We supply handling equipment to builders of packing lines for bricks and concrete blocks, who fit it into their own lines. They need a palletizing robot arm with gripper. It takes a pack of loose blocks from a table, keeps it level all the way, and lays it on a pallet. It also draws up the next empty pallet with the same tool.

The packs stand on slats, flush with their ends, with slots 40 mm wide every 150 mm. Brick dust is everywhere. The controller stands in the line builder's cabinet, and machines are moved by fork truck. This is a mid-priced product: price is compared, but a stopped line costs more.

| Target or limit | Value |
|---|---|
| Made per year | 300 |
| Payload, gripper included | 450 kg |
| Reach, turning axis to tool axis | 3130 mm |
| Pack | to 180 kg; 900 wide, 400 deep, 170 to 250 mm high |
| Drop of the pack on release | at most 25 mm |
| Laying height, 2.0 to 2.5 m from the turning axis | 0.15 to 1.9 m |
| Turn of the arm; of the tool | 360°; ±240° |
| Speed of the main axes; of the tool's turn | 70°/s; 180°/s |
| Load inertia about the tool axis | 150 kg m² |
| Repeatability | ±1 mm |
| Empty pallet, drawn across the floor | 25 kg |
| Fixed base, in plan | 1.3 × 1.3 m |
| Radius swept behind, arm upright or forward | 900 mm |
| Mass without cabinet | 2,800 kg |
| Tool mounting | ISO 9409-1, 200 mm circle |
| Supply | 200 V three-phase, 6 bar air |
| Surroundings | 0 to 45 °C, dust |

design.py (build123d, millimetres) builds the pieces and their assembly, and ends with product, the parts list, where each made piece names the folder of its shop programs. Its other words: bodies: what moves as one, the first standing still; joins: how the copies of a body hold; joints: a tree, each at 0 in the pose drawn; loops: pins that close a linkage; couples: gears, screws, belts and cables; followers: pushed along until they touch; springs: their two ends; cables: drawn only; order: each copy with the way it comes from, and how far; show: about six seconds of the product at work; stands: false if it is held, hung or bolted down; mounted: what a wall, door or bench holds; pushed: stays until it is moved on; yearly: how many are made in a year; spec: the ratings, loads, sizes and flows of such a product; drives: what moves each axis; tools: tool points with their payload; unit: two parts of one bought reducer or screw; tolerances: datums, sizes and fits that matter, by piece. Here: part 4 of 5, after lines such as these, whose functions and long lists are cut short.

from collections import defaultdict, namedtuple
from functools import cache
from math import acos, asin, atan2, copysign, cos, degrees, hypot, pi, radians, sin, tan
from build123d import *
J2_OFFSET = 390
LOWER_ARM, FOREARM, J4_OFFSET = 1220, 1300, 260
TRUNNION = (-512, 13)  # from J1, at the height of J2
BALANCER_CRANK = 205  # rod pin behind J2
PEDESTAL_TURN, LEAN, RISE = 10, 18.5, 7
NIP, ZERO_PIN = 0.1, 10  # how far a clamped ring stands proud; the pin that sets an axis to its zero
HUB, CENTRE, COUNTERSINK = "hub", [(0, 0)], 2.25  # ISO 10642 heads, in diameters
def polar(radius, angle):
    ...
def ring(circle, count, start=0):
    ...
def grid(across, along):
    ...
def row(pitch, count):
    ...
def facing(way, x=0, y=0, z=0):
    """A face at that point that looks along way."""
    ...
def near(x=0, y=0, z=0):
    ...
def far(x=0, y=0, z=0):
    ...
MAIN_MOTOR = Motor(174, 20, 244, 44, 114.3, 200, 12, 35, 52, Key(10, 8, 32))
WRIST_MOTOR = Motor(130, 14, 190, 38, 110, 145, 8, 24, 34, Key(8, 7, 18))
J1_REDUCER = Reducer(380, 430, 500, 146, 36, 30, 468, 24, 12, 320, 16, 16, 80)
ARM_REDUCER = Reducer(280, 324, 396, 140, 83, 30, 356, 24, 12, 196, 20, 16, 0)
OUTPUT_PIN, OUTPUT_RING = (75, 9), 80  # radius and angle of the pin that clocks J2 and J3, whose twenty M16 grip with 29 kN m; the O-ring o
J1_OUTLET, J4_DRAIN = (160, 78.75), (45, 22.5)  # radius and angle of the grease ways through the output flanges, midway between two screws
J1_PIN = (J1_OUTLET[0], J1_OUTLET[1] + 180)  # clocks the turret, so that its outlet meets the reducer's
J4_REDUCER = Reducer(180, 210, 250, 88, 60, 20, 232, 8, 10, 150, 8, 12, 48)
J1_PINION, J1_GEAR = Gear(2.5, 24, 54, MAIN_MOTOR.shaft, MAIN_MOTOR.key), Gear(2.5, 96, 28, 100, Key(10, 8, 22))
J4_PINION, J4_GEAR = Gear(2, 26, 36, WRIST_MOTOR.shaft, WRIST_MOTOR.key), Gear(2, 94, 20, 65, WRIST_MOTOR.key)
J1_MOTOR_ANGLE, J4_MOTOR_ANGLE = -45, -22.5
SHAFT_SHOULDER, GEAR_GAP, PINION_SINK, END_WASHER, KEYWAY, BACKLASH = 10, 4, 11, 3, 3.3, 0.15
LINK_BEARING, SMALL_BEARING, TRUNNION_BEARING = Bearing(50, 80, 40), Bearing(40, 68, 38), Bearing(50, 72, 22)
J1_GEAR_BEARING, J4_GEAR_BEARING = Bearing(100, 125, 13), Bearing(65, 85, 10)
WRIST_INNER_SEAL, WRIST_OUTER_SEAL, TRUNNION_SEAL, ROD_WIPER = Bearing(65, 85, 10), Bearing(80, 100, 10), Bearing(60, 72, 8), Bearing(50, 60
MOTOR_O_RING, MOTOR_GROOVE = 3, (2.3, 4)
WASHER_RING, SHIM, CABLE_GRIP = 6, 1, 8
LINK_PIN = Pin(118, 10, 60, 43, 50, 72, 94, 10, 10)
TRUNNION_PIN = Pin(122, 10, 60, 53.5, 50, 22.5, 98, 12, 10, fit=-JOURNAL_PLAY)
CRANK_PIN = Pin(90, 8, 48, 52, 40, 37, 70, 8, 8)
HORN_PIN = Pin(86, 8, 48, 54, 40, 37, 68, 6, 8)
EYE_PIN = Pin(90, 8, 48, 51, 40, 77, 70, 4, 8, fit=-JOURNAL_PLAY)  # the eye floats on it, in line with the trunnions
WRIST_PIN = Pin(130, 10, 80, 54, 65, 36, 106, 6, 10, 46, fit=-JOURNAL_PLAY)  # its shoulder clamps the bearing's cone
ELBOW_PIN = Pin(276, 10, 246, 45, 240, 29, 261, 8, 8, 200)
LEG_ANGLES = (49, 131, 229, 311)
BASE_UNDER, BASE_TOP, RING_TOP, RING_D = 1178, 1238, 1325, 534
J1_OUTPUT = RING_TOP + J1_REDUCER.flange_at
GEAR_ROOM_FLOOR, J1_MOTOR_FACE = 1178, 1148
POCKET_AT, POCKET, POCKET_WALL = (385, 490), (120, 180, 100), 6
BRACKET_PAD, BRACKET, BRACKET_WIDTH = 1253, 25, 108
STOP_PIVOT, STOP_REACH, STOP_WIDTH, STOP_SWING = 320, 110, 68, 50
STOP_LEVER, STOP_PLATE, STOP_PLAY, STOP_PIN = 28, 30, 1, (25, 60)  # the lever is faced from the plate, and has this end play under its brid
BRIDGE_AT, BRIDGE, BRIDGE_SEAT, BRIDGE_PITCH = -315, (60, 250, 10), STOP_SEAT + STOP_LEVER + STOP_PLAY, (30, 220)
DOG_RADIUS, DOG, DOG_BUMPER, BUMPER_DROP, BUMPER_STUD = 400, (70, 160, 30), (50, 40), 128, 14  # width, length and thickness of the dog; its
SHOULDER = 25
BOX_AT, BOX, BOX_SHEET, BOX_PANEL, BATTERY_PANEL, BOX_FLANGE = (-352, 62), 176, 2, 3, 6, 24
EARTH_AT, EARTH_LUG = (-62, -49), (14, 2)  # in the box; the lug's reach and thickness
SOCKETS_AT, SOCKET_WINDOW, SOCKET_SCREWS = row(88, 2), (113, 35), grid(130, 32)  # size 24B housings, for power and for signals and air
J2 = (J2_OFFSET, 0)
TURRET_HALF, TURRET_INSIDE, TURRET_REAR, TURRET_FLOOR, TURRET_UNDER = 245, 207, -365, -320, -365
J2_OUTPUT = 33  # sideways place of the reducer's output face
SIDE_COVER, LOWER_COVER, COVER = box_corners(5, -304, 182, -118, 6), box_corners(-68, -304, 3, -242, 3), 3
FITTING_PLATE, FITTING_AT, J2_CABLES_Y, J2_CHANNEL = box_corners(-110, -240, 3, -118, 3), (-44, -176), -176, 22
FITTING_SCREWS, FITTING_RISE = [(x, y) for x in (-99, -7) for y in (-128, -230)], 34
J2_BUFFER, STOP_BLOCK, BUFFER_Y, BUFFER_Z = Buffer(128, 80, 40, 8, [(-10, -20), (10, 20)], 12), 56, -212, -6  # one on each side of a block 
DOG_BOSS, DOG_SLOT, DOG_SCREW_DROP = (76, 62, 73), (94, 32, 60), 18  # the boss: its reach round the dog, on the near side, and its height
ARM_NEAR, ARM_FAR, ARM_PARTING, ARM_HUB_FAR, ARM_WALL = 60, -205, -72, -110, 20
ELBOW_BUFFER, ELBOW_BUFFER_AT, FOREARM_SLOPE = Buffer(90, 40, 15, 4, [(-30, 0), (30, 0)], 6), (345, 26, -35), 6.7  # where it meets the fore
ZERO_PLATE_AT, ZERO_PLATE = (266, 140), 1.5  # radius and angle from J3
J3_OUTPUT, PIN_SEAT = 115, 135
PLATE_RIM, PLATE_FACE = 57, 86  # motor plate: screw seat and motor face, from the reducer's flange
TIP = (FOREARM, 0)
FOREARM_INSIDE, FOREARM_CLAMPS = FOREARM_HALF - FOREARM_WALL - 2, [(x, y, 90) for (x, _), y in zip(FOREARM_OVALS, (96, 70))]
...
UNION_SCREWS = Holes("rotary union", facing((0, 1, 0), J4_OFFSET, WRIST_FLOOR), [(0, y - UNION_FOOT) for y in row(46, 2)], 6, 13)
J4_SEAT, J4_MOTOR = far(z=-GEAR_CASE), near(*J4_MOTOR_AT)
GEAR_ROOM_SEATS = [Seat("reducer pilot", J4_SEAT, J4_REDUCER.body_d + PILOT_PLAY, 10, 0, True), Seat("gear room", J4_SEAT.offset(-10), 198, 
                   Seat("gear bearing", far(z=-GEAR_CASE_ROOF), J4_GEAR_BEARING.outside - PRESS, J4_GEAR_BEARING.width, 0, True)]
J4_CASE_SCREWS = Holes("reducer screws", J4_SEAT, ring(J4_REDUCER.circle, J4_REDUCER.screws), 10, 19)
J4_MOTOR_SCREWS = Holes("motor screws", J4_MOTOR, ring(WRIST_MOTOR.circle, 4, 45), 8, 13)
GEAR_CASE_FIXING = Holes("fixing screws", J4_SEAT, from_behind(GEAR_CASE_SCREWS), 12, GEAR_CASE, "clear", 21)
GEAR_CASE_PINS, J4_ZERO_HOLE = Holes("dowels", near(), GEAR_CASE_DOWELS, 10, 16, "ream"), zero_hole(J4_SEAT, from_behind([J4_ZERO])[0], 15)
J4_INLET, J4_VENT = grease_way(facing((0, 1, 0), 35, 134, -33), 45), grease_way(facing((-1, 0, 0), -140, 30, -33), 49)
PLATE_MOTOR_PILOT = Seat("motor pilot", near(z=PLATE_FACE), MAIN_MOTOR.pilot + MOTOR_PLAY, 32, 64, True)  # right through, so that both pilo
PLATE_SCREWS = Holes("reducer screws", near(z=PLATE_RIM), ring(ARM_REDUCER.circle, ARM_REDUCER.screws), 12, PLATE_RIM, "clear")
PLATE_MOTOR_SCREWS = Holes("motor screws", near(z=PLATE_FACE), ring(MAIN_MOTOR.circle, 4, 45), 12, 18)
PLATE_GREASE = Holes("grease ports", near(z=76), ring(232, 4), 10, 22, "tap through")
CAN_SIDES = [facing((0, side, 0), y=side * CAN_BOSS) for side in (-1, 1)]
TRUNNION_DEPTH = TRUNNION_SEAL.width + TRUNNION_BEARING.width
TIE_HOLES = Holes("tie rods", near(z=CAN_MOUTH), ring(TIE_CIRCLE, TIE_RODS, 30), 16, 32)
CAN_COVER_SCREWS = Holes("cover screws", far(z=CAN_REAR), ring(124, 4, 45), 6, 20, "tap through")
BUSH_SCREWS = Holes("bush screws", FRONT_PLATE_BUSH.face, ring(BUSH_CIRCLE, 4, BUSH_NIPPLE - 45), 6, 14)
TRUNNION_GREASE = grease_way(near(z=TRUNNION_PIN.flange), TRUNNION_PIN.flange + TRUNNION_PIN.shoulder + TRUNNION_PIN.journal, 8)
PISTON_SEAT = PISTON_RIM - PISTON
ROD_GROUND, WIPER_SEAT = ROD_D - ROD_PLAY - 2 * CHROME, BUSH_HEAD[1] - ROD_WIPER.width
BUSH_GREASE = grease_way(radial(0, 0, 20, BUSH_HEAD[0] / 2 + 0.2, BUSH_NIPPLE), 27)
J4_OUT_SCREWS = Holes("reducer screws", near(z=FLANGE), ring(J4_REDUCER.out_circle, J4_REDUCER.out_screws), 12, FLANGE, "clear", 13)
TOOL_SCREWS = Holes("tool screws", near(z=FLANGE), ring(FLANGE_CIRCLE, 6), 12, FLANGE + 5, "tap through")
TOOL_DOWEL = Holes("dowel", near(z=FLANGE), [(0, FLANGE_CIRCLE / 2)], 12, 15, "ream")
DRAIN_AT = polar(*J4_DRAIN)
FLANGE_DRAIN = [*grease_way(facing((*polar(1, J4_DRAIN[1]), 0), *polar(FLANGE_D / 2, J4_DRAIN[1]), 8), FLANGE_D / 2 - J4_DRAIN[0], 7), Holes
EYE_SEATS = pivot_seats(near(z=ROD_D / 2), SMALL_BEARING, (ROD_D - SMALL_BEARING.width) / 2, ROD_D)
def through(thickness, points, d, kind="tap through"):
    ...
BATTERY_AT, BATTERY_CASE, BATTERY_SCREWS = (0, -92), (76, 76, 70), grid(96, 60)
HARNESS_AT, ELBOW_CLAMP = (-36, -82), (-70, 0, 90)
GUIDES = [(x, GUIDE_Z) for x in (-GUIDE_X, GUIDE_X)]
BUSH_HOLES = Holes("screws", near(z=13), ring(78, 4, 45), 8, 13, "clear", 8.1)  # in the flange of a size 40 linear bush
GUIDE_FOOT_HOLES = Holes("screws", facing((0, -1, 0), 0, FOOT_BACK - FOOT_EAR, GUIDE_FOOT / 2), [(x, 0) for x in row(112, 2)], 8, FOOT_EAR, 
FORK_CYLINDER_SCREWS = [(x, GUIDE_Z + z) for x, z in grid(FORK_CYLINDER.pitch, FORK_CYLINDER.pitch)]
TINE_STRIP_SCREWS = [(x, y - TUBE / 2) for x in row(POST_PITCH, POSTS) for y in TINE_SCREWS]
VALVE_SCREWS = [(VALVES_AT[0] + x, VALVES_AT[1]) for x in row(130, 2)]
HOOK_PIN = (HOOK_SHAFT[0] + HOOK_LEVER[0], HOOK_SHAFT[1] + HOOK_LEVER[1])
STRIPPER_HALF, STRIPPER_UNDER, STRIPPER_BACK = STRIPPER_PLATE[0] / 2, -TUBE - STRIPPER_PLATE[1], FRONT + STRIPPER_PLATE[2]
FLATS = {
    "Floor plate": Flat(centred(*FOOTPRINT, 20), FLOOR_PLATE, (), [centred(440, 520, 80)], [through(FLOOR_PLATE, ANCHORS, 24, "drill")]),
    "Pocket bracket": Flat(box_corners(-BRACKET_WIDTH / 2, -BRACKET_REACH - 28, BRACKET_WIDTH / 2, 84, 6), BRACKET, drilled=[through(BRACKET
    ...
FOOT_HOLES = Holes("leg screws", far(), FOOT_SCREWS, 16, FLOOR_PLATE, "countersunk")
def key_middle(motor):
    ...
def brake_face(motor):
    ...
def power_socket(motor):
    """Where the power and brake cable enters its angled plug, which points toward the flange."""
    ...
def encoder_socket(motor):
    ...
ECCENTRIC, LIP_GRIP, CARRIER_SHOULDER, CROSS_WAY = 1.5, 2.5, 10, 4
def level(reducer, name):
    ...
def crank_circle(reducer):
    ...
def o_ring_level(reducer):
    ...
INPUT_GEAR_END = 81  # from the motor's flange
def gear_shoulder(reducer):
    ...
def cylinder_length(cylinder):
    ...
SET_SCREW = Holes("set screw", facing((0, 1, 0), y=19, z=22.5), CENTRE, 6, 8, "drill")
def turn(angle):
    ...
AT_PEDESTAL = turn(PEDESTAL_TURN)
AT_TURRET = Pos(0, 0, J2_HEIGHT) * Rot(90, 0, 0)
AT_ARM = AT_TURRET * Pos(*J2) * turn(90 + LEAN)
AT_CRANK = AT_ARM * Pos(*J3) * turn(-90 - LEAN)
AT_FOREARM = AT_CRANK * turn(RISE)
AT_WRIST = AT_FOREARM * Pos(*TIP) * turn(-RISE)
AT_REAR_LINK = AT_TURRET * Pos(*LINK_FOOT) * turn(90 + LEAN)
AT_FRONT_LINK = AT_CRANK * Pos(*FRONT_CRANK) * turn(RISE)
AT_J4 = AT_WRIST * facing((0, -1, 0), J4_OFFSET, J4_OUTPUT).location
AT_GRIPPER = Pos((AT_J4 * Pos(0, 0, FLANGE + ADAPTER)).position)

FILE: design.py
PULL = (AT_ARM * Pos(0, BALANCER_CRANK)).position - (AT_TURRET * Pos(*TRUNNION)).position  # trunnion to rod pin
AT_BALANCER = Plane((AT_TURRET * Pos(*TRUNNION)).position, x_dir=Vector(0, 1, 0).cross(PULL), z_dir=PULL).location

# ================================================================ copies, bodies, joins and the order of assembly
PLACES, BODIES, JOINS, ORDER, SCREWS = defaultdict(list), defaultdict(list), [], [], set()
FLIP = Rot(180, 0, 0)
INLET, VENT, PLUG = "Grease nipple", "Relief valve", "Screw plug"


def on(frame, face, lift=0):
    return frame * face.offset(lift).location


def point(frame, *xyz):
    return [round(value, 3) for value in (frame * Pos(*xyz)).position]


def way(frame, direction=(0, 0, 1)):
    return [round(value, 6) for value in (frame * Pos(*direction)).position - frame.position]


def copy(piece, body, place):
    PLACES[piece].append(place)
    BODIES[body].append(f"{piece}-{len(PLACES[piece])}")
    return BODIES[body][-1]


def put(steps, names, come=None, travel=100):
    steps.append({"put": names, **({"from": come, "travel": travel} if come and steps else {})})
    return names


def fit(steps, piece, body, place, come=(0, 0, 1), travel=100, to=(), by="press"):
    """One copy, brought in from come (in its own coordinates) and joined to the copies named."""
    name, = put(steps, [copy(piece, body, place)], way(place, come), travel)
    JOINS.extend([name, other, by] for other in to)
    return name


def weld(steps, piece, body, place, to, come=(0, 0, 1)):
    return fit(steps, piece, body, place, come, 200, to, "weld")


def group(steps, name, inner, come, travel):
    steps += [{"group": name, "steps": inner}, {"put": ["@" + name], "from": come, "travel": travel}]


def in_holes(steps, piece, body, frame, holes, lift, travel):
    face = on(frame, holes.face, lift)
    return put(steps, [copy(piece, body, face * Pos(*at)) for at in holes.points], way(face), travel)


def screw(steps, body, frame, holes, grip, length, travel=0):
    """Cap screws into a pattern of threads, their heads grip above its face."""
    SCREWS.add((holes.d, length))
    return in_holes(steps, f"Screw M{holes.d}x{length}", body, frame, holes, grip, travel or length + 5)


def dowels(steps, body, frame, holes, length, host):
    for at in holes.points:
        fit(steps, f"Dowel {holes.d}x{length}", body, on(frame, holes.face, -length / 2) * Pos(*at), travel=length, to=[host])


def retainer(steps, piece, body, frame, holes, length):
    """A ring that clamps a bearing's ring against its shoulder."""
    fit(steps, piece, body, on(frame, holes.face, NIP))
    in_holes(steps, f"Countersunk screw M8x{length}", body, frame, holes, NIP + FLATS[piece].thickness, length + 5)


def by_path(steps, inner, *moves):
    """The inner steps, each along these moves from its place outward."""
    steps += [{"put": step["put"], "path": list(moves)} for step in inner]


def bearing(steps, name, place, outer_body, inner_body, housing, come=(0, 0, 1)):
    outer, inner = put(steps, [copy(f"{name} outer ring", outer_body, place), copy(f"{name} inner ring", inner_body, place)], way(place, come), 80)
    JOINS.append([outer, housing, "press"])
    return inner


def pivot_bearing(steps, name, size, frame, seat, outer_body, inner_body, housing):
    """A pivot's bearing against its shoulder, and the circlip over it."""
    inner = bearing(steps, name, on(frame, seat.face, -seat.depth), outer_body, inner_body, housing)
    fit(steps, f"Circlip {size.outside}", outer_body, on(frame, seat.face, size.width - seat.depth), travel=20, to=[housing], by="snap")
    return inner


def servo(size, motor, body, rotor_body, place, shaft):
    """The steps that build a motor with the key in its shaft."""
    steps = []
    parts = [copy(f"{size} motor {part}", body, place) for part in ("housing", "stator", "brake", "encoder", "cap")]
    parts += [copy(f"{size} motor bearing", body, place * Pos(0, 0, z)) for z in (-20, brake_face(motor))]
    rotor = copy(f"{size} motor rotor", rotor_body, shaft)
    put(steps, [*parts, rotor])
    fit(steps, f"Key {motor.key.width}x{motor.key.length}", rotor_body, shaft * Pos(motor.shaft / 2, 0, key_middle(motor)), (1, 0, 0), 160, [rotor])
    return steps


def cycloidal(size, reducer, case_body, output_body, place, carrier_turn=0, input_body=None):
    """The steps that make a reducer ready to go in."""
    steps, inside = [], place * turn(carrier_turn)
    parts = [copy(f"{size} reducer case", case_body, place), copy(f"{size} reducer seal", case_body, place * Pos(0, 0, level(reducer, "seal")[1]) * FLIP),
             copy(f"{size} reducer carrier", output_body, inside)]
    parts += [copy(f"{size} reducer main bearing", case_body, place * Pos(0, 0, z) * side) for z, side in ((level(reducer, "front bearing")[0], Pos()), (level(reducer, "rear bearing")[1], FLIP))]
    parts += [copy(f"{size} reducer disc", output_body, inside * Pos(side * ECCENTRIC, 0, level(reducer, name)[0])) for name, side in (("front disc", 1), ("rear disc", -1))]
    parts += [copy(f"{size} reducer crankshaft", output_body, inside * Pos(*at)) for at in ring(crank_circle(reducer), 3)]
    if input_body:
        parts.append(copy(f"{size} reducer input sleeve", input_body, place))
    put(steps, parts)
    fit(steps, f"{size} O-ring", case_body, place * Pos(0, 0, o_ring_level(reducer)), (0, 0, -1), 120)
    if not input_body:
        fit(steps, "Diamond pin", output_body, inside * turn(-OUTPUT_PIN[1]) * Pos(OUTPUT_PIN[0], 0), travel=40, to=[parts[2]])
    if reducer == J1_REDUCER:
        fit(steps, "Diamond pin", output_body, inside * turn(J1_PIN[1]) * Pos(J1_PIN[0], 0), travel=40, to=[parts[2]])
        fit(steps, "Drain O-ring", output_body, inside * Pos(*polar(*J1_OUTLET), -0.5), travel=40)
    return steps


def hollow_drive(axis, reducer, gear, case_body, output_body, place, carrier_turn=0):
    steps = cycloidal(axis, reducer, case_body, output_body, place, carrier_turn, f"{axis} gear")
    shaft, shoulder = f"{axis} reducer input sleeve-1", gear_shoulder(reducer)
    fit(steps, f"{axis} cable tube", output_body, place, travel=260, to=[f"{axis} reducer carrier-1"])
    fit(steps, f"Key {gear.key.width}x{gear.key.length}", f"{axis} gear", place * Pos(gear.bore / 2, 0, shoulder - gear.width / 2), (1, 0, 0), 260, [shaft])
    fit(steps, f"{axis} centre gear", f"{axis} gear", place * Pos(0, 0, shoulder) * FLIP, to=[shaft])
    return steps


def in_mesh(plan, gear, pinion, angle):
    """Where a pinion stands at that angle round its gear, turned so that a tooth meets a gap."""
    centres = gear.module * (gear.teeth + pinion.teeth) / 2
    return plan * Pos(*polar(centres, angle)) * turn(angle + 180 - (180 - angle * gear.teeth) / pinion.teeth)


def pinion_motor(axis, size, motor, pinion, body, flange, place):
    steps = servo(size, motor, body, f"{axis} rotor", flange, place)
    end = SHAFT_SHOULDER + pinion.width - PINION_SINK
    fit(steps, f"{axis} pinion", f"{axis} rotor", place * Pos(0, 0, SHAFT_SHOULDER))
    fit(steps, f"{axis} pinion retainer", f"{axis} rotor", place * Pos(0, 0, end))
    screw(steps, f"{axis} rotor", place, through(end, CENTRE, 8), END_WASHER, 20)
    return steps


def face_seal(steps, name, body, face):
    fit(steps, f"{name} O-ring", body, face * Pos(0, 0, MOTOR_O_RING / 2 - MOTOR_GROOVE[0]), travel=20)


def arm_motor(axis, body, plate, angle):
    """The motor of J2 or J3 with its input gear, on the motor plate."""
    place = plate * Pos(0, 0, PLATE_FACE) * turn(angle) * FLIP
    steps = servo("Main", MAIN_MOTOR, body, f"{axis} rotor", place, place)
    fit(steps, "Arm reducer input gear", f"{axis} rotor", place)
    screw(steps, f"{axis} rotor", place, through(INPUT_GEAR_END, CENTRE, 8), 0, 45)
    face_seal(ORDER, "Main motor", body, on(plate, PLATE_MOTOR_PILOT.face))
    group(ORDER, f"{axis} motor", steps, way(plate), 150)
    screw(ORDER, body, plate, PLATE_MOTOR_SCREWS, MAIN_MOTOR.flange, 35)


def grease_ports(steps, body, frame, holes, pieces=(INLET,)):
    face = on(frame, holes.face)
    put(steps, [copy(piece, body, face * Pos(*at)) for piece, at in zip(pieces, holes.points)], way(face), 20)


def conduit_clamp(steps, body, frame, at, z, bar=True, piece="Conduit clamp"):
    place = frame * Pos(*at[:2], z) * turn(at[2])
    if bar:
        fit(steps, "Clamp bar", body, place)
        screw(steps, body, place, through(0, [(-CLAMP_TAIL, 0)], 8), CLAMP_PLATE, 20)
    fit(steps, piece, body, place * Pos(0, 0, CLAMP_PLATE))
    fit(steps, "Clamp strap", body, place * Pos(0, 0, CLAMP_PLATE + CLAMP_HEIGHT))
    screw(steps, body, place, through(0, [(x, 0) for x in CLAMP_SCREWS[1:]], 8), CLAMP_HEIGHT + 2 * CLAMP_PLATE, 80)


def gland(steps, name, body, place, sheet):
    fit(steps, name, body, place * Pos(0, 0, sheet), travel=30)
    fit(steps, f"{name} nut", body, place * FLIP * turn(30), travel=30)


def harness_clamp(steps, body, place, wall, length, *moves):
    """A clamp inside a wall, bolted through it."""
    inside, holes = [], through(0, [(x, 0) for x in CLAMP_SCREWS[1:]], 8)
    fit(inside, "Harness clamp", body, place)
    fit(inside, "Clamp strap", body, place * Pos(0, 0, CLAMP_HEIGHT))
    in_holes(inside, "Nut M8", body, place, holes, CLAMP_HEIGHT + CLAMP_PLATE, 20)
    by_path(steps, inside[:2], *moves)
    screw(steps, body, place * FLIP, holes, wall, length)
    by_path(steps, inside[2:], *moves)


# ---------------------------------------------------------------- pedestal and J1
AT_J1 = AT_PEDESTAL * Pos(0, 0, J1_OUTPUT)
AT_J1_MOTOR = on(AT_PEDESTAL, J1_MOTOR) * FLIP
AT_STOP = on(AT_PEDESTAL, STOP_PIN_SEAT.face) * turn(180)
AT_BOX = AT_PEDESTAL * Pos(*BOX_AT, BASE_UNDER)


def build_pedestal():
    body = "pedestal"
    fit(ORDER, "Floor plate", body, AT_PEDESTAL)
    legs = put(ORDER, [copy("Leg", body, AT_PEDESTAL * turn(angle)) for angle in LEG_ANGLES], [0, 0, 1])
    in_holes(ORDER, "Foot screw", body, AT_PEDESTAL, FOOT_HOLES, 0, 60)
    for leg, place in zip(legs, PLACES["Leg"]):
        dowels(ORDER, body, place, LEG_PIN, 40, leg)
    base = fit(ORDER, "Base", body, AT_PEDESTAL)
    screw(ORDER, body, AT_PEDESTAL, BASE_LEG_SCREWS, -BASE_LEG_SCREWS.sink, 65)
    for k, (x, y) in enumerate(grid(2 * POCKET_AT[0], 2 * POCKET_AT[1])):
        steps, place = [], AT_PEDESTAL * Pos(x, y, BRACKET_PAD) * turn(180 * (y < 0))
        bracket = fit(steps, "Pocket bracket", body, place)
        weld(steps, "Fork pocket", body, on(place, facing((1, 0, 0), z=BRACKET + POCKET[2] / 2)), [bracket], (1, 0, 0))
        group(ORDER, f"fork pocket {k + 1}", steps, [0, 0, 1], 120)
    screw(ORDER, body, AT_PEDESTAL, BRACKET_SCREWS, BRACKET, 50)
    fit(ORDER, "Stop pin", body, AT_STOP * Pos(0, 0, -STOP_PIN_SEAT.depth), to=[base])
    steps = []
    lever = fit(steps, "Stop lever", "J1 stop", AT_STOP)
    fit(steps, "Stop lug", "J1 stop", AT_STOP * Pos(STOP_REACH, 0, STOP_LEVER), (0, 0, -1), 150, [lever])
    group(ORDER, "J1 stop", steps, [0, 0, 1], 150)
    fit(ORDER, "Stop bridge", body, on(AT_PEDESTAL, BRIDGE_SCREWS.face))
    screw(ORDER, body, AT_PEDESTAL, BRIDGE_SCREWS, BRIDGE[2], 30)

    inner = bearing(ORDER, "J1 gear bearing", AT_PEDESTAL * Pos(0, 0, GEAR_ROOM_FLOOR - J1_GEAR_BEARING.width), body, "J1 gear", base)
    JOINS.append([inner, "J1 reducer input sleeve-1", "press"])
    group(ORDER, "J1 reducer", hollow_drive("J1", J1_REDUCER, J1_GEAR, body, "turret", AT_J1, -PEDESTAL_TURN), [0, 0, 1], 260)
    screw(ORDER, body, AT_PEDESTAL, J1_CASE_SCREWS, J1_REDUCER.flange, 50)
    fit(ORDER, "J1 tube seal", body, AT_PEDESTAL * Pos(0, 0, J1_MOTOR_FACE + 2), (0, 0, -1), 40, [base])
    shaft = in_mesh(AT_PEDESTAL * Pos(0, 0, J1_MOTOR_FACE), J1_GEAR, J1_PINION, J1_MOTOR_ANGLE)
    face_seal(ORDER, "Main motor", body, on(AT_PEDESTAL, J1_MOTOR))
    group(ORDER, "J1 motor", pinion_motor("J1", "Main", MAIN_MOTOR, J1_PINION, body, AT_J1_MOTOR, shaft), [0, 0, -1], 100)
    screw(ORDER, body, AT_PEDESTAL, J1_MOTOR_SCREWS, MAIN_MOTOR.flange, 35)
    grease_ports(ORDER, body, AT_PEDESTAL, BASE_GREASE, (INLET, PLUG))  # the grease rises through the reducer to the relief valve on the turret
    fit(ORDER, "Earth lug", body, on(AT_PEDESTAL, EARTH_SCREW.face))
    screw(ORDER, body, AT_PEDESTAL, EARTH_SCREW, EARTH_LUG[1], 12)

    steps = []
    half = fit(steps, "Connector box half", body, AT_BOX)
    halves = [half, weld(steps, "Connector box half", body, AT_BOX * turn(180), [half], (0, 1, 0))]
    front, rear = (AT_BOX * turn(angle) * Plane.YZ.offset(BOX / 2 - thickness).location for angle, thickness in ((0, BOX_PANEL), (180, BATTERY_PANEL)))
    weld(steps, "Connector panel", body, front, halves)
    weld(steps, "Battery panel", body, rear, halves)
    gland(steps, "Box gland", body, front * Pos(*HARNESS_AT), BOX_PANEL)
    for y in SOCKETS_AT:
        place, holes = AT_BOX * Pos(0, y, -BOX), through(0, SOCKET_SCREWS, 4)
        fit(steps, "Power socket" if y < 0 else "Signal socket", body, place * FLIP, travel=40)
        screw(steps, body, place * FLIP, holes, 4, 12, 40)
        in_holes(steps, "Nut M4", body, place, holes, BOX_SHEET, 200)
    fit(steps, "Battery case", body, rear * Pos(*BATTERY_AT, BATTERY_PANEL))
    screw(steps, body, rear * Pos(*BATTERY_AT), through(BATTERY_PANEL, BATTERY_SCREWS, 6), 6, 12)
    group(ORDER, "connector box", steps, [0, 0, -1], 100)
    screw(ORDER, body, AT_PEDESTAL, BOX_SCREWS, BOX_SHEET, 12, 400)

# ---------------------------------------------------------------- turret, J2 and J3
def build_shoulder():
    steps, body = [], "turret"
    turret = fit(steps, "Turret", body, AT_TURRET)
    dog = AT_TURRET * Pos(DOG_RADIUS, DOG_FACE.origin.Y + DOG_SLOT[2])
    fit(steps, "Stop dog", body, dog * Pos(0, 0, -DOG[2] / 2), (0, -1, 0))
    screw(steps, body, AT_TURRET, DOG_SCREW, 0, 80)
    for face in (near, far):
        fit(steps, "Dog bumper", body, on(dog, face(0, -BUMPER_DROP), DOG[2] / 2), travel=30)
    pivot_bearing(steps, "Link bearing", LINK_BEARING, AT_TURRET, LUG_SEATS[0], body, "rear link", turret)
    for holes in J2_BUFFERS:
        fit(steps, "Buffer", body, on(AT_TURRET, holes.face))
        screw(steps, body, AT_TURRET, holes, J2_BUFFER.plate, 30, 80)
    group(ORDER, "turret", steps, [0, 0, 1], 200)
    screw(ORDER, body, AT_TURRET, J1_OUT_SCREWS, 0, 65)
    grease_ports(ORDER, body, AT_TURRET, J1_VENT[0], (VENT,))
    conduit_clamp(ORDER, body, on(AT_TURRET, PLAN), FLOOR_CLAMP, TURRET_FLOOR, piece="Harness clamp")

    group(ORDER, "J2 reducer", cycloidal("Arm", ARM_REDUCER, body, "lower arm", on(AT_TURRET, far(*J2, J2_OUTPUT)), -90 - LEAN), [0, -1, 0], 260)
    plate = on(AT_TURRET, J2_SEAT, ARM_REDUCER.flange)
    fit(ORDER, "Motor plate", body, plate, travel=150)
    screw(ORDER, body, plate, PLATE_SCREWS, 0, 110)
    grease_ports(ORDER, body, plate, PLATE_GREASE, (PLUG, VENT, PLUG, INLET))
    steps = []
    fit(steps, "Lower arm", "lower arm", AT_ARM)
    face_seal(steps, "Output", "lower arm", on(AT_ARM, J2_DOWEL.face))
    grease_ports(steps, "lower arm", AT_ARM, J2_DRAIN[0], (PLUG,))
    grease_ports(steps, "lower arm", AT_ARM, PRONG_GREASE[0])
    for piece, holes, grip, length in (("Elbow buffer", ELBOW_BUFFER_SCREWS, ELBOW_BUFFER.plate, 16), ("Zero plate", ZERO_PLATE_SCREWS, ZERO_PLATE, 10)):
        fit(steps, piece, "lower arm", on(AT_ARM, holes.face))
        screw(steps, "lower arm", AT_ARM, holes, grip, length, 40)
    group(ORDER, "lower arm", steps, [0, 1, 0], 60)
    output_screws("lower arm", AT_ARM, J2_OUT_SCREWS)
    arm_motor("J2", body, plate, -90)


def output_screws(body, frame, holes):
    fit(ORDER, "Washer ring", body, on(frame, holes.face), travel=300)
    screw(ORDER, body, frame, holes, WASHER_RING, 70)


def build_elbow():
    """The J3 drive is screwed to the crank plate, which turns in the near prong; the forearm turns in the reducer and on the elbow pin."""
    body = "crank plate"
    inner = bearing(ORDER, "Crank bearing", on(AT_ARM, PRONG_SEAT.face, -PRONG_SEAT.depth), "lower arm", body, "Lower arm-1")
    retainer(ORDER, "Bearing retainer", "lower arm", AT_ARM, RETAINER_SCREWS, 30)
    steps = []
    crank = fit(steps, "Crank plate", body, AT_CRANK, to=[inner])
    pivot_bearing(steps, "Link bearing", LINK_BEARING, AT_CRANK, CRANK_LUG_SEATS[0], body, "rear link", crank)
    group(ORDER, "crank plate", steps, [0, -1, 0], 120)
    steps = []
    retainer(steps, "Journal retainer", body, AT_CRANK, JOURNAL_SCREWS, 30)
    by_path(ORDER, steps, [0, 100, 0], way(AT_ARM, (500, 0, 0)))  # in through the open fork

    steps = []
    forearm = fit(steps, "Forearm", "forearm", AT_FOREARM)
    support = bearing(steps, "Elbow bearing", on(AT_FOREARM, ELBOW_SEAT.face, -ELBOW_SEAT.depth), "forearm", "lower arm", forearm)
    retainer(steps, "Elbow retainer", "forearm", AT_FOREARM, ELBOW_RETAINER_SCREWS, 20)
    face_seal(steps, "Output", "forearm", on(AT_FOREARM, J3_DOWEL.face))
    grease_ports(steps, "forearm", AT_FOREARM, J3_DRAIN[0], (PLUG,))
    for (seat, seal), (port, _) in zip(TIP_SEATS, TIP_GREASE):  # fresh grease enters behind each bearing, and the old lifts the outer seal's lip
        grease_ports(steps, "forearm", AT_FOREARM, port)
        fit(steps, "Wrist inner seal", "forearm", on(AT_FOREARM, seal.face, -seal.depth), to=[forearm])
        bearing(steps, "Wrist bearing", on(AT_FOREARM, seat.face, -seat.depth), "forearm", "wrist", forearm)
        fit(steps, "Wrist outer seal", "forearm", on(AT_FOREARM, seat.face, -1 - WRIST_OUTER_SEAL.width), to=[forearm])
    for x, y, angle in FOREARM_CLAMPS:  # in through the ovals
        wall = FOREARM_CLAMP_SCREWS.depth - FOREARM_CLAMP_SCREWS.sink
        harness_clamp(steps, "forearm", AT_FOREARM * Pos(x, y, -FOREARM_INSIDE) * turn(angle), wall, 90, [0, -44.5, 0], way(AT_FOREARM, (0, -250, 0)))
    ORDER.extend([{"group": "forearm", "steps": steps}, {"put": ["@forearm"], "path": [[0, 6, 0], way(AT_ARM, (500, 0, 0))]}])
    group(ORDER, "J3 reducer", cycloidal("Arm", ARM_REDUCER, body, "forearm", on(AT_CRANK, far(z=J3_OUTPUT)), -RISE), [0, -1, 0], 200)
    plate = on(AT_CRANK, J3_SEAT, ARM_REDUCER.flange)
    fit(ORDER, "Motor plate", body, plate)
    screw(ORDER, body, plate, PLATE_SCREWS, 0, 110)
    grease_ports(ORDER, body, plate, PLATE_GREASE, (PLUG, VENT, PLUG, INLET))
    output_screws("forearm", AT_FOREARM, J3_OUT_SCREWS)
    fit(ORDER, "Elbow pin", "lower arm", on(AT_ARM, ELBOW_FACE), travel=160, to=[support])
    screw(ORDER, "lower arm", AT_ARM, ELBOW_SCREWS, ELBOW_PIN.flange, 25)
    arm_motor("J3", body, plate, 180)


# ---------------------------------------------------------------- wrist and J4
AT_GEAR_CASE = on(AT_WRIST, WRIST_PLAN)
AT_J4_MOTOR = on(AT_GEAR_CASE, J4_MOTOR) * turn(90) * FLIP
AT_UNION = on(AT_WRIST, UNION_SCREWS.face)


def build_wrist():
    steps, body = [], "wrist"
    case = fit(steps, "Gear case", body, AT_GEAR_CASE)
    inner = bearing(steps, "J4 gear bearing", on(AT_GEAR_CASE, GEAR_ROOM_SEATS[2].face, -J4_GEAR_BEARING.width), body, "J4 gear", case)
    JOINS.append([inner, "J4 reducer input sleeve-1", "press"])
    group(steps, "J4 reducer", hollow_drive("J4", J4_REDUCER, J4_GEAR, body, "gripper", AT_J4), [0, 0, -1], 120)
    screw(steps, body, AT_GEAR_CASE, J4_CASE_SCREWS, J4_REDUCER.flange, 35)
    fit(steps, "J4 tube seal", body, AT_GEAR_CASE * FLIP, (0, 0, -1), 40, [case])
    face_seal(steps, "Wrist motor", body, on(AT_GEAR_CASE, J4_MOTOR))
    dowels(steps, body, AT_GEAR_CASE, GEAR_CASE_PINS, 24, case)
    grease_ports(steps, body, AT_GEAR_CASE, J4_INLET[0])
    grease_ports(steps, body, AT_GEAR_CASE, J4_VENT[0], (VENT,))
    fit(steps, "Wrist housing", body, AT_WRIST, (0, 1, 0))
    put(steps, [copy("Rotary union", body, AT_UNION), copy("Rotary union rotor", "gripper", AT_UNION)], [0, 0, 1], 450)
    screw(steps, body, AT_WRIST, UNION_SCREWS, 6, 16, 450)
    screw(steps, body, AT_GEAR_CASE, GEAR_CASE_FIXING, -GEAR_CASE_FIXING.sink, 60)
    shaft = in_mesh(AT_GEAR_CASE, J4_GEAR, J4_PINION, J4_MOTOR_ANGLE) * FLIP
    group(steps, "J4 motor", pinion_motor("J4", "Wrist", WRIST_MOTOR, J4_PINION, body, AT_J4_MOTOR, shaft), [0, 0, 1], 600)
    screw(steps, body, AT_GEAR_CASE, J4_MOTOR_SCREWS, WRIST_MOTOR.flange, 25, 560)
    fit(steps, "Drain O-ring", "gripper", AT_J4 * Pos(*DRAIN_AT, -0.5), travel=40)
    flange = fit(steps, "Tool flange", "gripper", AT_J4)
    grease_ports(steps, "gripper", AT_J4, FLANGE_DRAIN[0], (PLUG,))
    screw(steps, "gripper", AT_J4, J4_OUT_SCREWS, -J4_OUT_SCREWS.sink, 30)
    fit(steps, "Flange dowel", "gripper", on(AT_J4, TOOL_DOWEL.face, -14) * Pos(*TOOL_DOWEL.points[0]), to=[flange])
    group(ORDER, "wrist", steps, [1, 0, 0], 400)
    for holes in WRIST_PIN_SCREWS:
        fit(ORDER, "Wrist shim", body, on(AT_WRIST, holes.face))
        fit(ORDER, "Wrist pin", body, on(AT_WRIST, holes.face, SHIM), travel=120)
        screw(ORDER, body, AT_WRIST, holes, WRIST_PIN.flange + SHIM, 25)


# ---------------------------------------------------------------- levelling links
def build_links():
    fit(ORDER, "Rear link", "rear link", AT_REAR_LINK, (0, 1, 0), 200)
    for k, holes in enumerate(LINK_PIN_SCREWS):
        eye = on(AT_REAR_LINK, holes.face)
        fit(ORDER, "Link pin", "rear link", eye, travel=130, to=[f"Link bearing inner ring-{k + 1}"])
        screw(ORDER, "rear link", AT_REAR_LINK, holes, LINK_PIN.flange, 30)
        end = eye * Pos(0, 0, LINK_INNER - LINK_EAR)
        fit(ORDER, "Link sleeve", "rear link", end, (0, 0, -1), 60)
        screw(ORDER, "rear link", end * FLIP, through(0, CENTRE, 16), 0, 45)

    steps = []
    link = fit(steps, "Front link", "front link", AT_FRONT_LINK)
    rear, front = (pivot_bearing(steps, "Pivot bearing", SMALL_BEARING, AT_FRONT_LINK, seat, "front link", body, link) for seat, body in zip(FRONT_LINK_SEATS, ("crank plate", "wrist")))
    group(ORDER, "front link", steps, [0, 0, 1], 200)
    link_pin("Crank pin", CRANK_PIN, "crank plate", AT_CRANK, CRANK_PIN_SCREWS, rear)
    link_pin("Horn pin", HORN_PIN, "wrist", AT_WRIST, HORN_SCREWS, front)
    fit(ORDER, "Horn cap", "front link", AT_FRONT_LINK * Pos(*TIP, FRONT_BOSS), travel=30, to=[link])


def link_pin(name, pin, body, frame, holes, inner_ring):
    fit(ORDER, name, body, on(frame, holes.face), travel=110, to=[inner_ring])
    screw(ORDER, body, frame, holes, pin.flange, 25)
    end = on(frame, holes.face, -pin.shoulder - SMALL_BEARING.width) * FLIP
    fit(ORDER, "Pin retainer", body, end, travel=60)
    screw(ORDER, body, end, through(0, CENTRE, 12), 6, 30, 55)


# ---------------------------------------------------------------- balancer
ROD_END = PULL.length - EYE_NECK
PISTON_FACE = ROD_END - ROD_LENGTH + 8
SPRING_ENDS = [(PISTON_FACE + PISTON_SEAT + k * SPIGOT, BARREL_END - k * SPIGOT) for k in (0, 1)]  # outer, inner
AT_EYE = AT_BALANCER * Plane((0, 0, PULL.length), x_dir=(0, 0, 1), z_dir=(0, 1, 0)).location


def build_balancer():
    steps, body, moving, front = [], "balancer", "balancer rod", AT_BALANCER * Pos(0, 0, BARREL_END)
    can = fit(steps, "Balancer can", body, AT_BALANCER)
    for face in CAN_SIDES:  # the seals' lips look outward, so that old grease lifts them
        bearing(steps, "Trunnion bearing", on(AT_BALANCER, face, -TRUNNION_DEPTH), body, "turret", can)
        fit(steps, "Trunnion seal", body, on(AT_BALANCER, face, -TRUNNION_SEAL.width), to=[can])
    inner = []
    fit(inner, "Balancer rod", moving, AT_BALANCER * Pos(0, 0, ROD_END - ROD_LENGTH))
    fit(inner, "Balancer piston", moving, AT_BALANCER * Pos(0, 0, PISTON_FACE), (0, 0, -1))
    screw(inner, moving, AT_BALANCER * Pos(0, 0, PISTON_FACE) * FLIP, through(0, CENTRE, 20), PISTON, 60)
    for name, (start, _) in zip(("Outer spring", "Inner spring"), SPRING_ENDS):
        fit(inner, name, body, AT_BALANCER * Pos(0, 0, start), travel=850)
    lid = []
    fit(lid, "Balancer front plate", body, front)
    bush = fit(lid, "Balancer bush", body, front * Pos(0, 0, FRONT_PLATE), travel=150)
    screw(lid, body, front, BUSH_SCREWS, BUSH_HEAD[1], 60)
    fit(lid, "Rod wiper", body, front * Pos(0, 0, FRONT_PLATE + WIPER_SEAT), to=[bush])
    grease_ports(lid, body, front * Pos(0, 0, FRONT_PLATE), BUSH_GREASE[0])
    fit(lid, "Balancer barrel", body, AT_BALANCER, (0, 0, -1))
    group(inner, "balancer front", lid, way(front), 550)
    fit(inner, "Eye stud", moving, AT_BALANCER * Pos(0, 0, ROD_END + 29))
    fit(inner, "Balancer eye", moving, AT_EYE, (1, 0, 0))
    pivot_bearing(inner, "Pivot bearing", SMALL_BEARING, AT_EYE, EYE_SEATS[0], moving, "lower arm", "Balancer eye-1")
    group(steps, "spring pack", inner, way(front), 450)
    put(steps, [copy("Tie rod", body, front * Pos(*at, FRONT_PLATE + 24)) for at in TIE_HOLES.points], way(front), 400)
    put(steps, [copy("Tie nut", body, front * Pos(*at, FRONT_PLATE)) for at in TIE_HOLES.points], way(front), 40)
    fit(steps, "Balancer cover", body, on(AT_BALANCER, CAN_COVER_SCREWS.face))
    screw(steps, body, AT_BALANCER, CAN_COVER_SCREWS, 6, 16)
    group(ORDER, "balancer", steps, way(AT_BALANCER, (0, 0, -1)), 900)
    for holes in EAR_SCREWS:
        fit(ORDER, "Trunnion pin", "turret", on(AT_TURRET, holes.face))
        screw(ORDER, "turret", AT_TURRET, holes, TRUNNION_PIN.flange, 25)
        grease_ports(ORDER, "turret", on(AT_TURRET, holes.face), TRUNNION_GREASE[0])
    fit(ORDER, "Eye pin", "lower arm", on(AT_ARM, EYE_PIN_FACE), travel=135)
    screw(ORDER, "lower arm", AT_ARM, EYE_PIN_SCREWS, EYE_PIN.flange, 25)


# ---------------------------------------------------------------- covers and cable clamps
def cable_grip(name, body, place, housing):
    """Two halves: the first is glued into the channel, and the second onto it over the cables."""
    under = housing
    for side in (1, -1):
        half = place * Plane.YZ.location * Rot(90 - 90 * side, 0, 0) * Pos(0, 0, -CABLE_GRIP / 2)
        under = fit(ORDER, name, body, half, (0, side, 0), 50, [under], "glue")


def build_covers():
    side = on(AT_TURRET, TURRET_SIDE)
    cable_grip("J2 cable grip", "turret", AT_TURRET * Pos(168, J2_CABLES_Y, TURRET_HALF - J2_CHANNEL / 2), "Turret-1")
    for cover in ("Side cover", "Lower cover", "Fitting plate"):
        fit(ORDER, cover, "turret", side)
    for holes in (COVER_SCREWS, FITTING_PLATE_SCREWS):
        screw(ORDER, "turret", AT_TURRET, holes, COVER, 12)
    fit(ORDER, "Elbow fitting", "turret", side * Pos(*FITTING_AT, COVER) * turn(90), travel=20, to=["Fitting plate-1"], by="snap")
    conduit_clamp(ORDER, "turret", AT_TURRET, TURRET_CLAMP, TURRET_HALF)
    for at in LINK_CLAMPS:
        conduit_clamp(ORDER, "rear link", AT_REAR_LINK, at, LINK_FACE)
    fit(ORDER, "Cable bracket", "crank plate", AT_CRANK * Pos(0, 0, CRANK_FACE))
    screw(ORDER, "crank plate", AT_CRANK, through(CRANK_FACE, CRANK_BRACKET_SCREWS, 8), CLAMP_PLATE, 20)
    conduit_clamp(ORDER, "crank plate", AT_CRANK, CRANK_CLAMP, CRANK_FACE, bar=False)
    elbow, shoulder = [], []
    place = on(AT_ARM, ELBOW_COVER_SCREWS.face)
    fit(elbow, "Elbow cover", "lower arm", place)
    harness_clamp(elbow, "lower arm", place * Pos(*ELBOW_CLAMP[:2]) * FLIP * turn(ELBOW_CLAMP[2]), COVER, 80, [0, -100, 0])
    place = on(AT_ARM, SHOULDER_COVER_SCREWS.face)
    fit(shoulder, "Shoulder cover", "lower arm", place)
    gland(shoulder, "Arm gland", "lower arm", place, COVER)
    for name, steps, holes in (("elbow cover", elbow, ELBOW_COVER_SCREWS), ("shoulder cover", shoulder, SHOULDER_COVER_SCREWS)):
        group(ORDER, name, steps, [0, 1, 0], 90)
        screw(ORDER, "lower arm", AT_ARM, holes, COVER, 12)
    cable_grip("Wrist cable grip", "wrist", AT_WRIST * Pos(120, 0, WRIST_FACE - WRIST_CHANNEL / 2), "Wrist housing-1")
    fit(ORDER, "Wrist cover", "wrist", on(AT_WRIST, WRIST_COVER_SCREWS.face))
    screw(ORDER, "wrist", AT_WRIST, WRIST_COVER_SCREWS, 6, 16)


# ---------------------------------------------------------------- gripper
def level_at(x=0, y=0, z=0):
    return AT_GRIPPER * Pos(x, y, z)


def across(x=0, y=0, z=0):
    """A piece whose own X and Y are the gripper's x and z, and whose Z points to the ladder."""
    return level_at(x, y, z) * Plane.XZ.location


def sideways(x=0, y=0, z=0):
    """A piece whose own X and Y are the gripper's y and z."""
    return level_at(x, y, z) * Plane.YZ.location


def lengthways(x=0, y=0, z=0):
    return on(AT_GRIPPER, facing((1, 0, 0), x, y, z))


LADDER_UNDER, SOCKET_FACE = LADDER_TOP - RAIL - POST - TUBE, LADDER_BACK + SOCKET_PLATE
FORK_REACH, PAD_REACH = STRIPPER_BACK - SOCKET_FACE - COUPLER, PAD_SHELF - BUSH_SHELF_Z
HOOK_LINE = Vector(0, HOOK_PIN[0] - HOOK_ANCHOR[0], HOOK_PIN[1] - HOOK_ANCHOR[1])
HOOK_FACE = cylinder_length(HOOK_CYLINDER) + 25
HOOK_CYLINDER_X = SHOULDER / 2 - HOOK_X
AT_HOOK_CYLINDER = AT_GRIPPER * Plane((HOOK_CYLINDER_X, *HOOK_ANCHOR), x_dir=(1, 0, 0), z_dir=HOOK_LINE).offset(HOOK_FACE).location
SIDES = row(FRAME[0] - TUBE, 2)


def linear_bush(steps, body, place):
    """Its screws are tightened with the shaft in it."""
    fit(steps, "Linear bush", body, place)
    screw(steps, body, place, BUSH_HOLES, -BUSH_HOLES.sink, 16, 110)


def gripper_frame():
    steps, body = [], "gripper"
    plate = fit(steps, "Centre plate", body, level_at(z=-CENTRE_PLATE[1]))
    beams = [weld(steps, "Frame beam", body, lengthways(0, y, -TUBE / 2), [plate], (0, -copysign(1, y), 0)) for y in row(FRAME[1] - TUBE, 2)]
    for x in SIDES:
        side = weld(steps, "Frame side", body, across(x, 0, -SIDE_TUBE / 2), beams, (copysign(1, x), 0, 0))
        for end in (Pos(), FLIP):
            weld(steps, "Frame cap", body, across(x, 0, -SIDE_TUBE / 2) * end * Pos(0, 0, FRAME[1] / 2 - TUBE_CAP), [side])
        weld(steps, "Bearing pad", body, level_at(x, HOOK_SHAFT[0]), [side])
    weld(steps, "Anchor lug", body, sideways(-HOOK_X - ANCHOR_LUG), ["Frame side-1"], (0, 1, 0))
    back, thickness = across(y=STRIPPER_BACK), STRIPPER_PLATE[2]
    for side in (Pos(0, 0, -thickness), Rot(0, 180, 0)):
        weld(steps, "Stripper bracket", body, back * side, beams[:1], (0, -1, 0))
    stripper = weld(steps, "Stripper plate", body, back, beams[:1], (0, -1, 0))
    for x in (-PAD_X, PAD_X):
        weld(steps, "Cylinder shelf", body, level_at(x, PAD_Y, PAD_SHELF - 10), [stripper], (0, -1, 0))
    for at in PAD_GUIDES:
        weld(steps, "Guide bracket", body, level_at(*at, STRIPPER_UNDER + PAD_GUIDE_LENGTH), beams[:1], (0, -1, 0))
    weld(steps, "Guide hanger", body, across(y=HANGER_Y), [plate], (0, -1, 0))
    return steps


def gripper_fork():
    steps, body = [], "fork"
    top = fit(steps, "Ladder top rail", body, lengthways(0, LADDER_Y, GUIDE_Z))
    posts = [weld(steps, "Ladder post", body, level_at(x, LADDER_Y, LADDER_TOP - RAIL - POST / 2), [top], (0, 0, -1)) for x in row(POST_PITCH, POSTS)]
    bottom = weld(steps, "Ladder bottom rail", body, lengthways(0, LADDER_Y, LADDER_UNDER + TUBE / 2), posts, (-1, 0, 0))
    for end in (Pos(), FLIP):
        for cap, rail in (("Top rail cap", top), ("Bottom rail cap", bottom)):
            weld(steps, cap, body, PLACES[rail[:-2]][0] * end * Pos(0, 0, LADDER / 2), [rail])
    weld(steps, "Ladder plate", body, across(0, LADDER_Y - TUBE / 2, GUIDE_Z - 50), [top, *posts[POSTS // 2 - 1:POSTS // 2 + 1]])
    weld(steps, "Tine strip", body, level_at(0, LADDER_Y, LADDER_UNDER - TINE_STRIP), [bottom], (0, 0, -1))
    weld(steps, "Socket plate", body, across(0, SOCKET_FACE, GUIDE_Z), [top], (0, 0, -1))
    for x, z in GUIDES:  # both blocks are bored in one set-up after welding
        place = across(x, LADDER_BACK, z) * FLIP
        block = weld(steps, "Socket block", body, place, [top])
        fit(steps, "Guide shaft", body, place, to=[block])
    put(steps, [copy("Tine", body, sideways(x - TINE[2] / 2, LADDER_Y - TUBE / 2, LADDER_UNDER - TINE_STRIP)) for x in row(POST_PITCH, POSTS)], [0, 0, -1])
    screw(steps, body, level_at(0, LADDER_Y, LADDER_UNDER - TINE_STRIP) * FLIP, through(0, TINE_STRIP_SCREWS, 10), TINE[1], 35)
    return steps

def gripper_pad():
    steps, body, middle = [], "top clamp", PAD_Z + TUBE / 2
    ends = [across(side * PAD_BEAM / 2, sum(PAD_ENDS) / 2, middle) * turn(-90 * side) for side in (-1, 1)]
    first = fit(steps, "Pad channel", body, ends[0])
    beams = [weld(steps, "Pad beam", body, lengthways(0, y, middle), [first]) for y in PAD_BEAMS]
    weld(steps, "Pad channel", body, ends[1], beams, (1, 0, 0))
    for x, y in PAD_GUIDES:  # two bushes back to back take the pads' leverage
        shelf = weld(steps, "Bush shelf", body, level_at(x, y, BUSH_SHELF_Z), beams[:1], (0, -1, 0))
        weld(steps, "Pad arm", body, level_at(copysign(PAD_X, x), y, BUSH_SHELF_Z - PAD_ARM) * turn(180 * (x < 0)), [shelf], (0, 0, -1))
    for at in PAD_GUIDES:
        for side in (Pos(0, 0, BUSH_SHELF), FLIP):
            linear_bush(steps, body, level_at(*at, BUSH_SHELF_Z) * side)
    for y, beam in zip(PAD_BEAMS, beams):
        fit(steps, "Grip pad", body, level_at(0, y, PAD_Z) * FLIP, to=[beam], by="glue")
    return steps


def gripper_hooks():
    steps, body = [], "hooks"
    shaft = fit(steps, "Hook shaft", body, lengthways(0, *HOOK_SHAFT))
    for side in (-1, 1):
        weld(steps, "Hook arm", body, sideways(side * (HOOK_X + HOOK_ARM / 2) - HOOK_ARM / 2), [shaft], (0, 0, side))
    for side, x in zip((-1, 1), SIDES):
        face = side * (HOOK_X + HOOK_ARM)
        fit(steps, "Pallet hook", body, sideways(face + 5 * side - 5), (0, 0, side))
        for y, z in HOOK_SCREWS:
            screw(steps, body, on(AT_GRIPPER, facing((side, 0, 0), face, y, z)), through(0, CENTRE, 10), 10, 25)
        place = sideways(x, *HOOK_SHAFT) * Rot(0, 90 - 90 * side, 0)
        put(steps, [copy("Pillow block", "gripper", place), copy("Pillow block insert", body, place)], [side, 0, 0])
        fit(steps, "Set screw", body, on(place, SET_SCREW.face, -0.5), travel=30)
    return steps


def build_gripper():
    steps, body = gripper_frame(), "gripper"
    back = across(y=STRIPPER_BACK)
    holes = through(0, STRIPPER_SCREWS + mirrored(STRIPPER_SCREWS, 0), 8)
    screw(steps, body, back * Rot(0, 180, 0), holes, STRIPPER_PLATE[2], 35)
    in_holes(steps, "Nut M8", body, back, holes, STRIPPER_PLATE[2], 30)
    for y in (STRIPPER_BACK, HANGER_Y):
        for at in GUIDES:
            linear_bush(steps, body, across(y=y) * Pos(*at) * FLIP)
    place = back * Pos(0, GUIDE_Z)
    put(steps, [copy("Fork cylinder", body, place), copy("Fork cylinder rod", "fork", place)], [0, 1, 0], 120)
    screw(steps, body, back, through(0, FORK_CYLINDER_SCREWS, 8), STRIPPER_PLATE[2], 25)
    for x in (-PAD_X, PAD_X):
        place = level_at(x, PAD_Y, PAD_SHELF) * turn(180 * (x > 0)) * FLIP
        put(steps, [copy("Clamp cylinder", body, place), copy("Clamp cylinder rod", "top clamp", place)], [0, 0, 1], 200)
        screw(steps, body, place, through(0, grid(PAD_CYLINDER.pitch, PAD_CYLINDER.pitch), 8), 10, 25)
    put(steps, [copy("Clamp guide shaft", body, level_at(*at, STRIPPER_UNDER)) for at in PAD_GUIDES], [0, -1, 0])
    screw(steps, body, AT_GRIPPER, through(STRIPPER_UNDER + PAD_GUIDE_LENGTH, PAD_GUIDES, 16), GUIDE_BRACKET, 35)
    x, y, angle = TOOL_CLAMP  # goes on before the top clamp's back beam covers it
    conduit_clamp(steps, body, AT_GRIPPER * FLIP, (x, -y, angle), CENTRE_PLATE[1] - CLAMP_PLATE, bar=False, piece="Harness clamp")
    group(steps, "top clamp", gripper_pad(), [0, 0, -1], 340)
    for at in PAD_GUIDES:
        place = level_at(*at, STRIPPER_UNDER) * Rot(0, 180, 0)
        fit(steps, "Guide foot", body, place)
        screw(steps, body, place, GUIDE_FOOT_HOLES, 0, 25)
        screw(steps, body, place, through(0, CENTRE, 16), GUIDE_FOOT, 45)
    fit(steps, "Rod coupler", "fork", back * Pos(0, GUIDE_Z, FORK_REACH))
    screw(steps, "top clamp", level_at(0, PAD_Y, BUSH_SHELF_Z - PAD_ARM) * FLIP, through(0, [(-PAD_X, 0), (PAD_X, 0)], 12), 0, 35)
    group(steps, "fork", gripper_fork(), [0, -1, 0], 400)
    group(steps, "hooks", gripper_hooks(), [0, 0, 1], 100)
    screw(steps, body, level_at(0, HOOK_SHAFT[0], HOOK_SHAFT[1] - PILLOW_HEIGHT), through(0, grid(2 * SIDES[1], PILLOW_PITCH), 10), 15, 30)
    put(steps, [copy("Hook cylinder", "hook cylinder", AT_HOOK_CYLINDER), copy("Hook cylinder rod", "hook rod", AT_HOOK_CYLINDER)], [0, 0, 1], 200)
    for at, owner in ((HOOK_ANCHOR, body), (HOOK_PIN, "hooks")):
        fit(steps, "Shoulder screw", owner, sideways(-HOOK_X, *at), travel=60)
    fit(steps, "Valve island", body, level_at(*VALVES_AT))
    screw(steps, body, AT_GRIPPER, through(0, VALVE_SCREWS, 6), 6, 16)
    fit(ORDER, "Gripper adapter", body, AT_J4 * Pos(0, 0, FLANGE))
    group(ORDER, "gripper", steps, [0, 0, -1], 250)
    screw(ORDER, body, AT_J4, TOOL_SCREWS, ADAPTER + CENTRE_PLATE[1], 70, 620)


for stage in (build_pedestal, build_shoulder, build_elbow, build_wrist, build_links, build_balancer, build_covers, build_gripper):
    stage()


# ================================================================ cables and hoses
CABLES = []
SOCKET_BACK = 14 - BOX
BEND = 3.2  # least radius, in diameters
GREY_SHEATH = "#8a8782 plastic"


def run(body, frame, *corners):
    """Corners of a cable's way that lie fast on one body. A fourth number is the bend's radius; with 0 the cable passes through the point."""
    return [(body, (frame * Pos(*corner[:3])).position, corner[3:]) for corner in corners]


def cable(d, corners, finish="black rubber"):
    stations = [(*corners[0][:2], corners[1][1] - corners[0][1])]
    for (_, before, _), (body, at, radius), (_, after, _) in zip(corners, corners[1:], corners[2:]):
        come, go = at - before, after - at
        back = (radius[0] if radius else BEND * d) * tan(radians(come.get_angle(go)) / 2)
        if back > 1:
            stations += [(body, at - come.normalized() * back, come), (body, at + go.normalized() * back, go)]
        else:
            stations.append((body, at, come / come.length ** 2 + go / go.length ** 2))
    stations.append((*corners[-1][:2], corners[-1][1] - corners[-2][1]))
    CABLES.append({"d": d, "finish": finish, "through": [[body, [round(v, 1) for v in at], [round(v, 3) for v in heading.normalized()]] for body, at, heading in stations]})


def from_socket(lead):
    """From its socket out through the box's gland."""
    (x, y), side, height = lead.pin, HARNESS_AT[0] + lead.lane[1], HARNESS_AT[1] - lead.lane[0]
    rise = [(x, side, height)] if y < 0 else [(x, y, height), (40, side, height)]
    return run("pedestal", AT_BOX, (x, y, SOCKET_BACK), *rise, (BOX / 2 + GLAND_HEAD + 2, side, height, 0), (160, side, height))


def through_j1(lead):
    x, y = lead.lane
    return from_socket(lead) + run("pedestal", AT_PEDESTAL, (-120, y, 1030 - x), (x, y, 1030 - x)) + run("turret", AT_TURRET, (x, TURRET_FLOOR + 8, -y, 0))


def to_power_plug(motor, lead):
    x, y, z = power_socket(motor)
    return (x, y, z + lead), (x, y, z)


def to_encoder_plug(motor, lead):
    x, y, z = encoder_socket(motor)
    return (x + lead, y, z), (x, y, z)


def in_clamp(at, z, sense=1):
    return [(x, y, z + CLAMP_PLATE + CLAMP_EYE, 0) for x, y in along(*at[:2], at[2] + 90 * sense, (-14, 14))]


def wire_main_motors():
    j1, j2, j3 = PLACES["Main motor housing"]
    cable(POWER, from_socket(HARNESS["J1 power"]) + run("pedestal", AT_PEDESTAL, (-90, -240, 1084)) + run("pedestal", j1, *to_power_plug(MAIN_MOTOR, 96)))
    cable(ENCODER, from_socket(HARNESS["J1 encoder"]) + run("pedestal", AT_PEDESTAL, (-120, -200, 876)) + run("pedestal", j1, *to_encoder_plug(MAIN_MOTOR, 70)))
    under_cover = TURRET_HALF - J2_CHANNEL / 2
    cable(POWER, through_j1(HARNESS["J2 power"]) + run("turret", AT_TURRET, (10, -245, 24), (60, J2_CABLES_Y + 7, under_cover), (290, J2_CABLES_Y + 7, under_cover)) + run("turret", j2, *to_power_plug(MAIN_MOTOR, 150)))
    cable(ENCODER, through_j1(HARNESS["J2 encoder"]) + run("turret", AT_TURRET, (24, -262, -3), (85, J2_CABLES_Y - 8, under_cover), (J2_OFFSET, J2_CABLES_Y - 8, under_cover, 60)) + run("turret", j2, *to_encoder_plug(MAIN_MOTOR, 75)))

    x, y = FITTING_AT
    elbow = TURRET_HALF + COVER + FITTING_RISE
    for lead, side in ((HARNESS["J3 power"], -4), (HARNESS["J3 encoder"], 9)):  # the J3 pair goes on inside the conduit
        cable(lead.d, through_j1(lead) + run("turret", AT_TURRET, (lead.lane[0], -275, 16 - lead.lane[1]), (x + 36, y - 40, 125), (x + side, y - 6, 190), (x + side, y - 6, elbow + 6), (x + side, y + 44, elbow + 6)))
    cable(CONDUIT_D, run("turret", AT_TURRET, (x, y + 44, elbow), (x, y + 56, elbow, 0), (-92, -30, elbow + 2, 0), *in_clamp(TURRET_CLAMP, TURRET_HALF), (-100, 160, 296, 0))
          + run("rear link", AT_REAR_LINK, (-10, 22, 334, 0), (151, 108, 334, 0), (252, 130, 324, 0), *in_clamp(LINK_CLAMPS[0], LINK_FACE), *in_clamp(LINK_CLAMPS[1], LINK_FACE), (1004, 140, 326, 0), (1150, 96, 336, 0))
          + run("crank plate", AT_CRANK, (-450, 290, 328, 0), *in_clamp(CRANK_CLAMP, CRANK_FACE, -1)), "#3b3b3d plastic")
    mouth = in_clamp(CRANK_CLAMP, CRANK_FACE, -1)[1]
    cable(POWER, run("crank plate", AT_CRANK, (*mouth[:2], mouth[2] - 4), (-236, 160, 298, 120), (-190, 40, 300, 70)) + run("crank plate", j3, *to_power_plug(MAIN_MOTOR, 165)))
    cable(ENCODER, run("crank plate", AT_CRANK, (*mouth[:2], mouth[2] + 8), (-236, 160, 310, 120), (-198, 36, 312, 70)) + run("crank plate", j3, (135, 14, -4, 50), (150, -30, -170, 90), *to_encoder_plug(MAIN_MOTOR, 70)))


def through_arms(lead):
    """Through J1, both arms and the wrist pin, and round the service loop. The four lie side by side, and are gripped between each two joints."""
    place, (x, y), under_cover = lead.place, lead.lane, WRIST_FACE - WRIST_CHANNEL / 2
    loop = [(235, place, under_cover, 80), (440 + place, 25 + place, 275, 70), (395 + place, place - 75, 385 + place, 70)]
    if lead is HARNESS["tool air"]:
        loop = [(195, place, under_cover), (225, 125, 196, 70), (410, 100, 206, 90), (400, -85, 250, 90)]
    held, in_arm = (TURRET_FLOOR + CLAMP_PLATE + CLAMP_EYE, place - FLOOR_CLAMP[1]), ARM_FAR + CLAMP_EYE
    in_forearm = [(at[0] + run_in, at[1] + place, CLAMP_EYE - FOREARM_INSIDE, 200) for at in FOREARM_CLAMPS for run_in in (-70, 70)]
    return (through_j1(lead)
            + run("turret", AT_TURRET, (x, -262, -y), (FLOOR_CLAMP[0] - 80, *held, 80), (J2_OFFSET - place, *held, 90), (J2_OFFSET - place, 0, -215, 50))
            + run("lower arm", AT_ARM, (0, place, ARM_HUB_FAR - COVER - GLAND_HEAD, 0), (0, place, -58), (250, place, -58, 200), (520, place, -150, 200), (1000, place, in_arm, 200), (LOWER_ARM, place, in_arm, 50))
            + run("forearm", AT_FOREARM, (0, place, 10, 60), (250, 130 + place, 0, 200), *in_forearm, (1170, 22 + place, 0, 200), (FOREARM, place, 0))
            + run("wrist", AT_WRIST, (0, place, under_cover), *loop))


def wire_wrist():
    motor = PLACES["Wrist motor housing"][0]
    cable(WRIST_POWER, through_arms(HARNESS["J4 power"]) + run("wrist", AT_WRIST, (212, -104, 280, 70), (212, -124, -51)) + run("wrist", motor, *to_power_plug(WRIST_MOTOR, 50)), GREY_SHEATH)
    cable(SIGNAL, through_arms(HARNESS["J4 encoder"]) + run("wrist", AT_WRIST, (226, -112, 270, 70), (226, 32, -70)) + run("wrist", motor, *to_encoder_plug(WRIST_MOTOR, 54)), GREY_SHEATH)
    x, y = VALVES_AT[0] + MANIFOLD[0] / 2, VALVES_AT[1]
    reach, levels = UNION_PLUGS
    under = -CENTRE_PLATE[1] - CLAMP_EYE
    for lead, height, side in zip((HARNESS["tool signals"], HARNESS["tool air"]), levels, row(24, 2)):  # below the rotary union both lines turn with the gripper, so J4 twists neither
        plug = J4_OFFSET, WRIST_FLOOR + height
        cable(lead.d, through_arms(lead) + run("wrist", AT_WRIST, (*plug, 290, 70), (*plug, reach)), GREY_SHEATH)
        cable(lead.d, run("gripper", AT_UNION, (0, side, -UNION_ROTOR[1]))
              + run("gripper", AT_GRIPPER, (0, side, under), (205 + side, side, under), (205 + side, -70, PORT_HEIGHT), (205 + side, y + 10 - side, PORT_HEIGHT), (x, y + 10 - side, PORT_HEIGHT)), GREY_SHEATH)
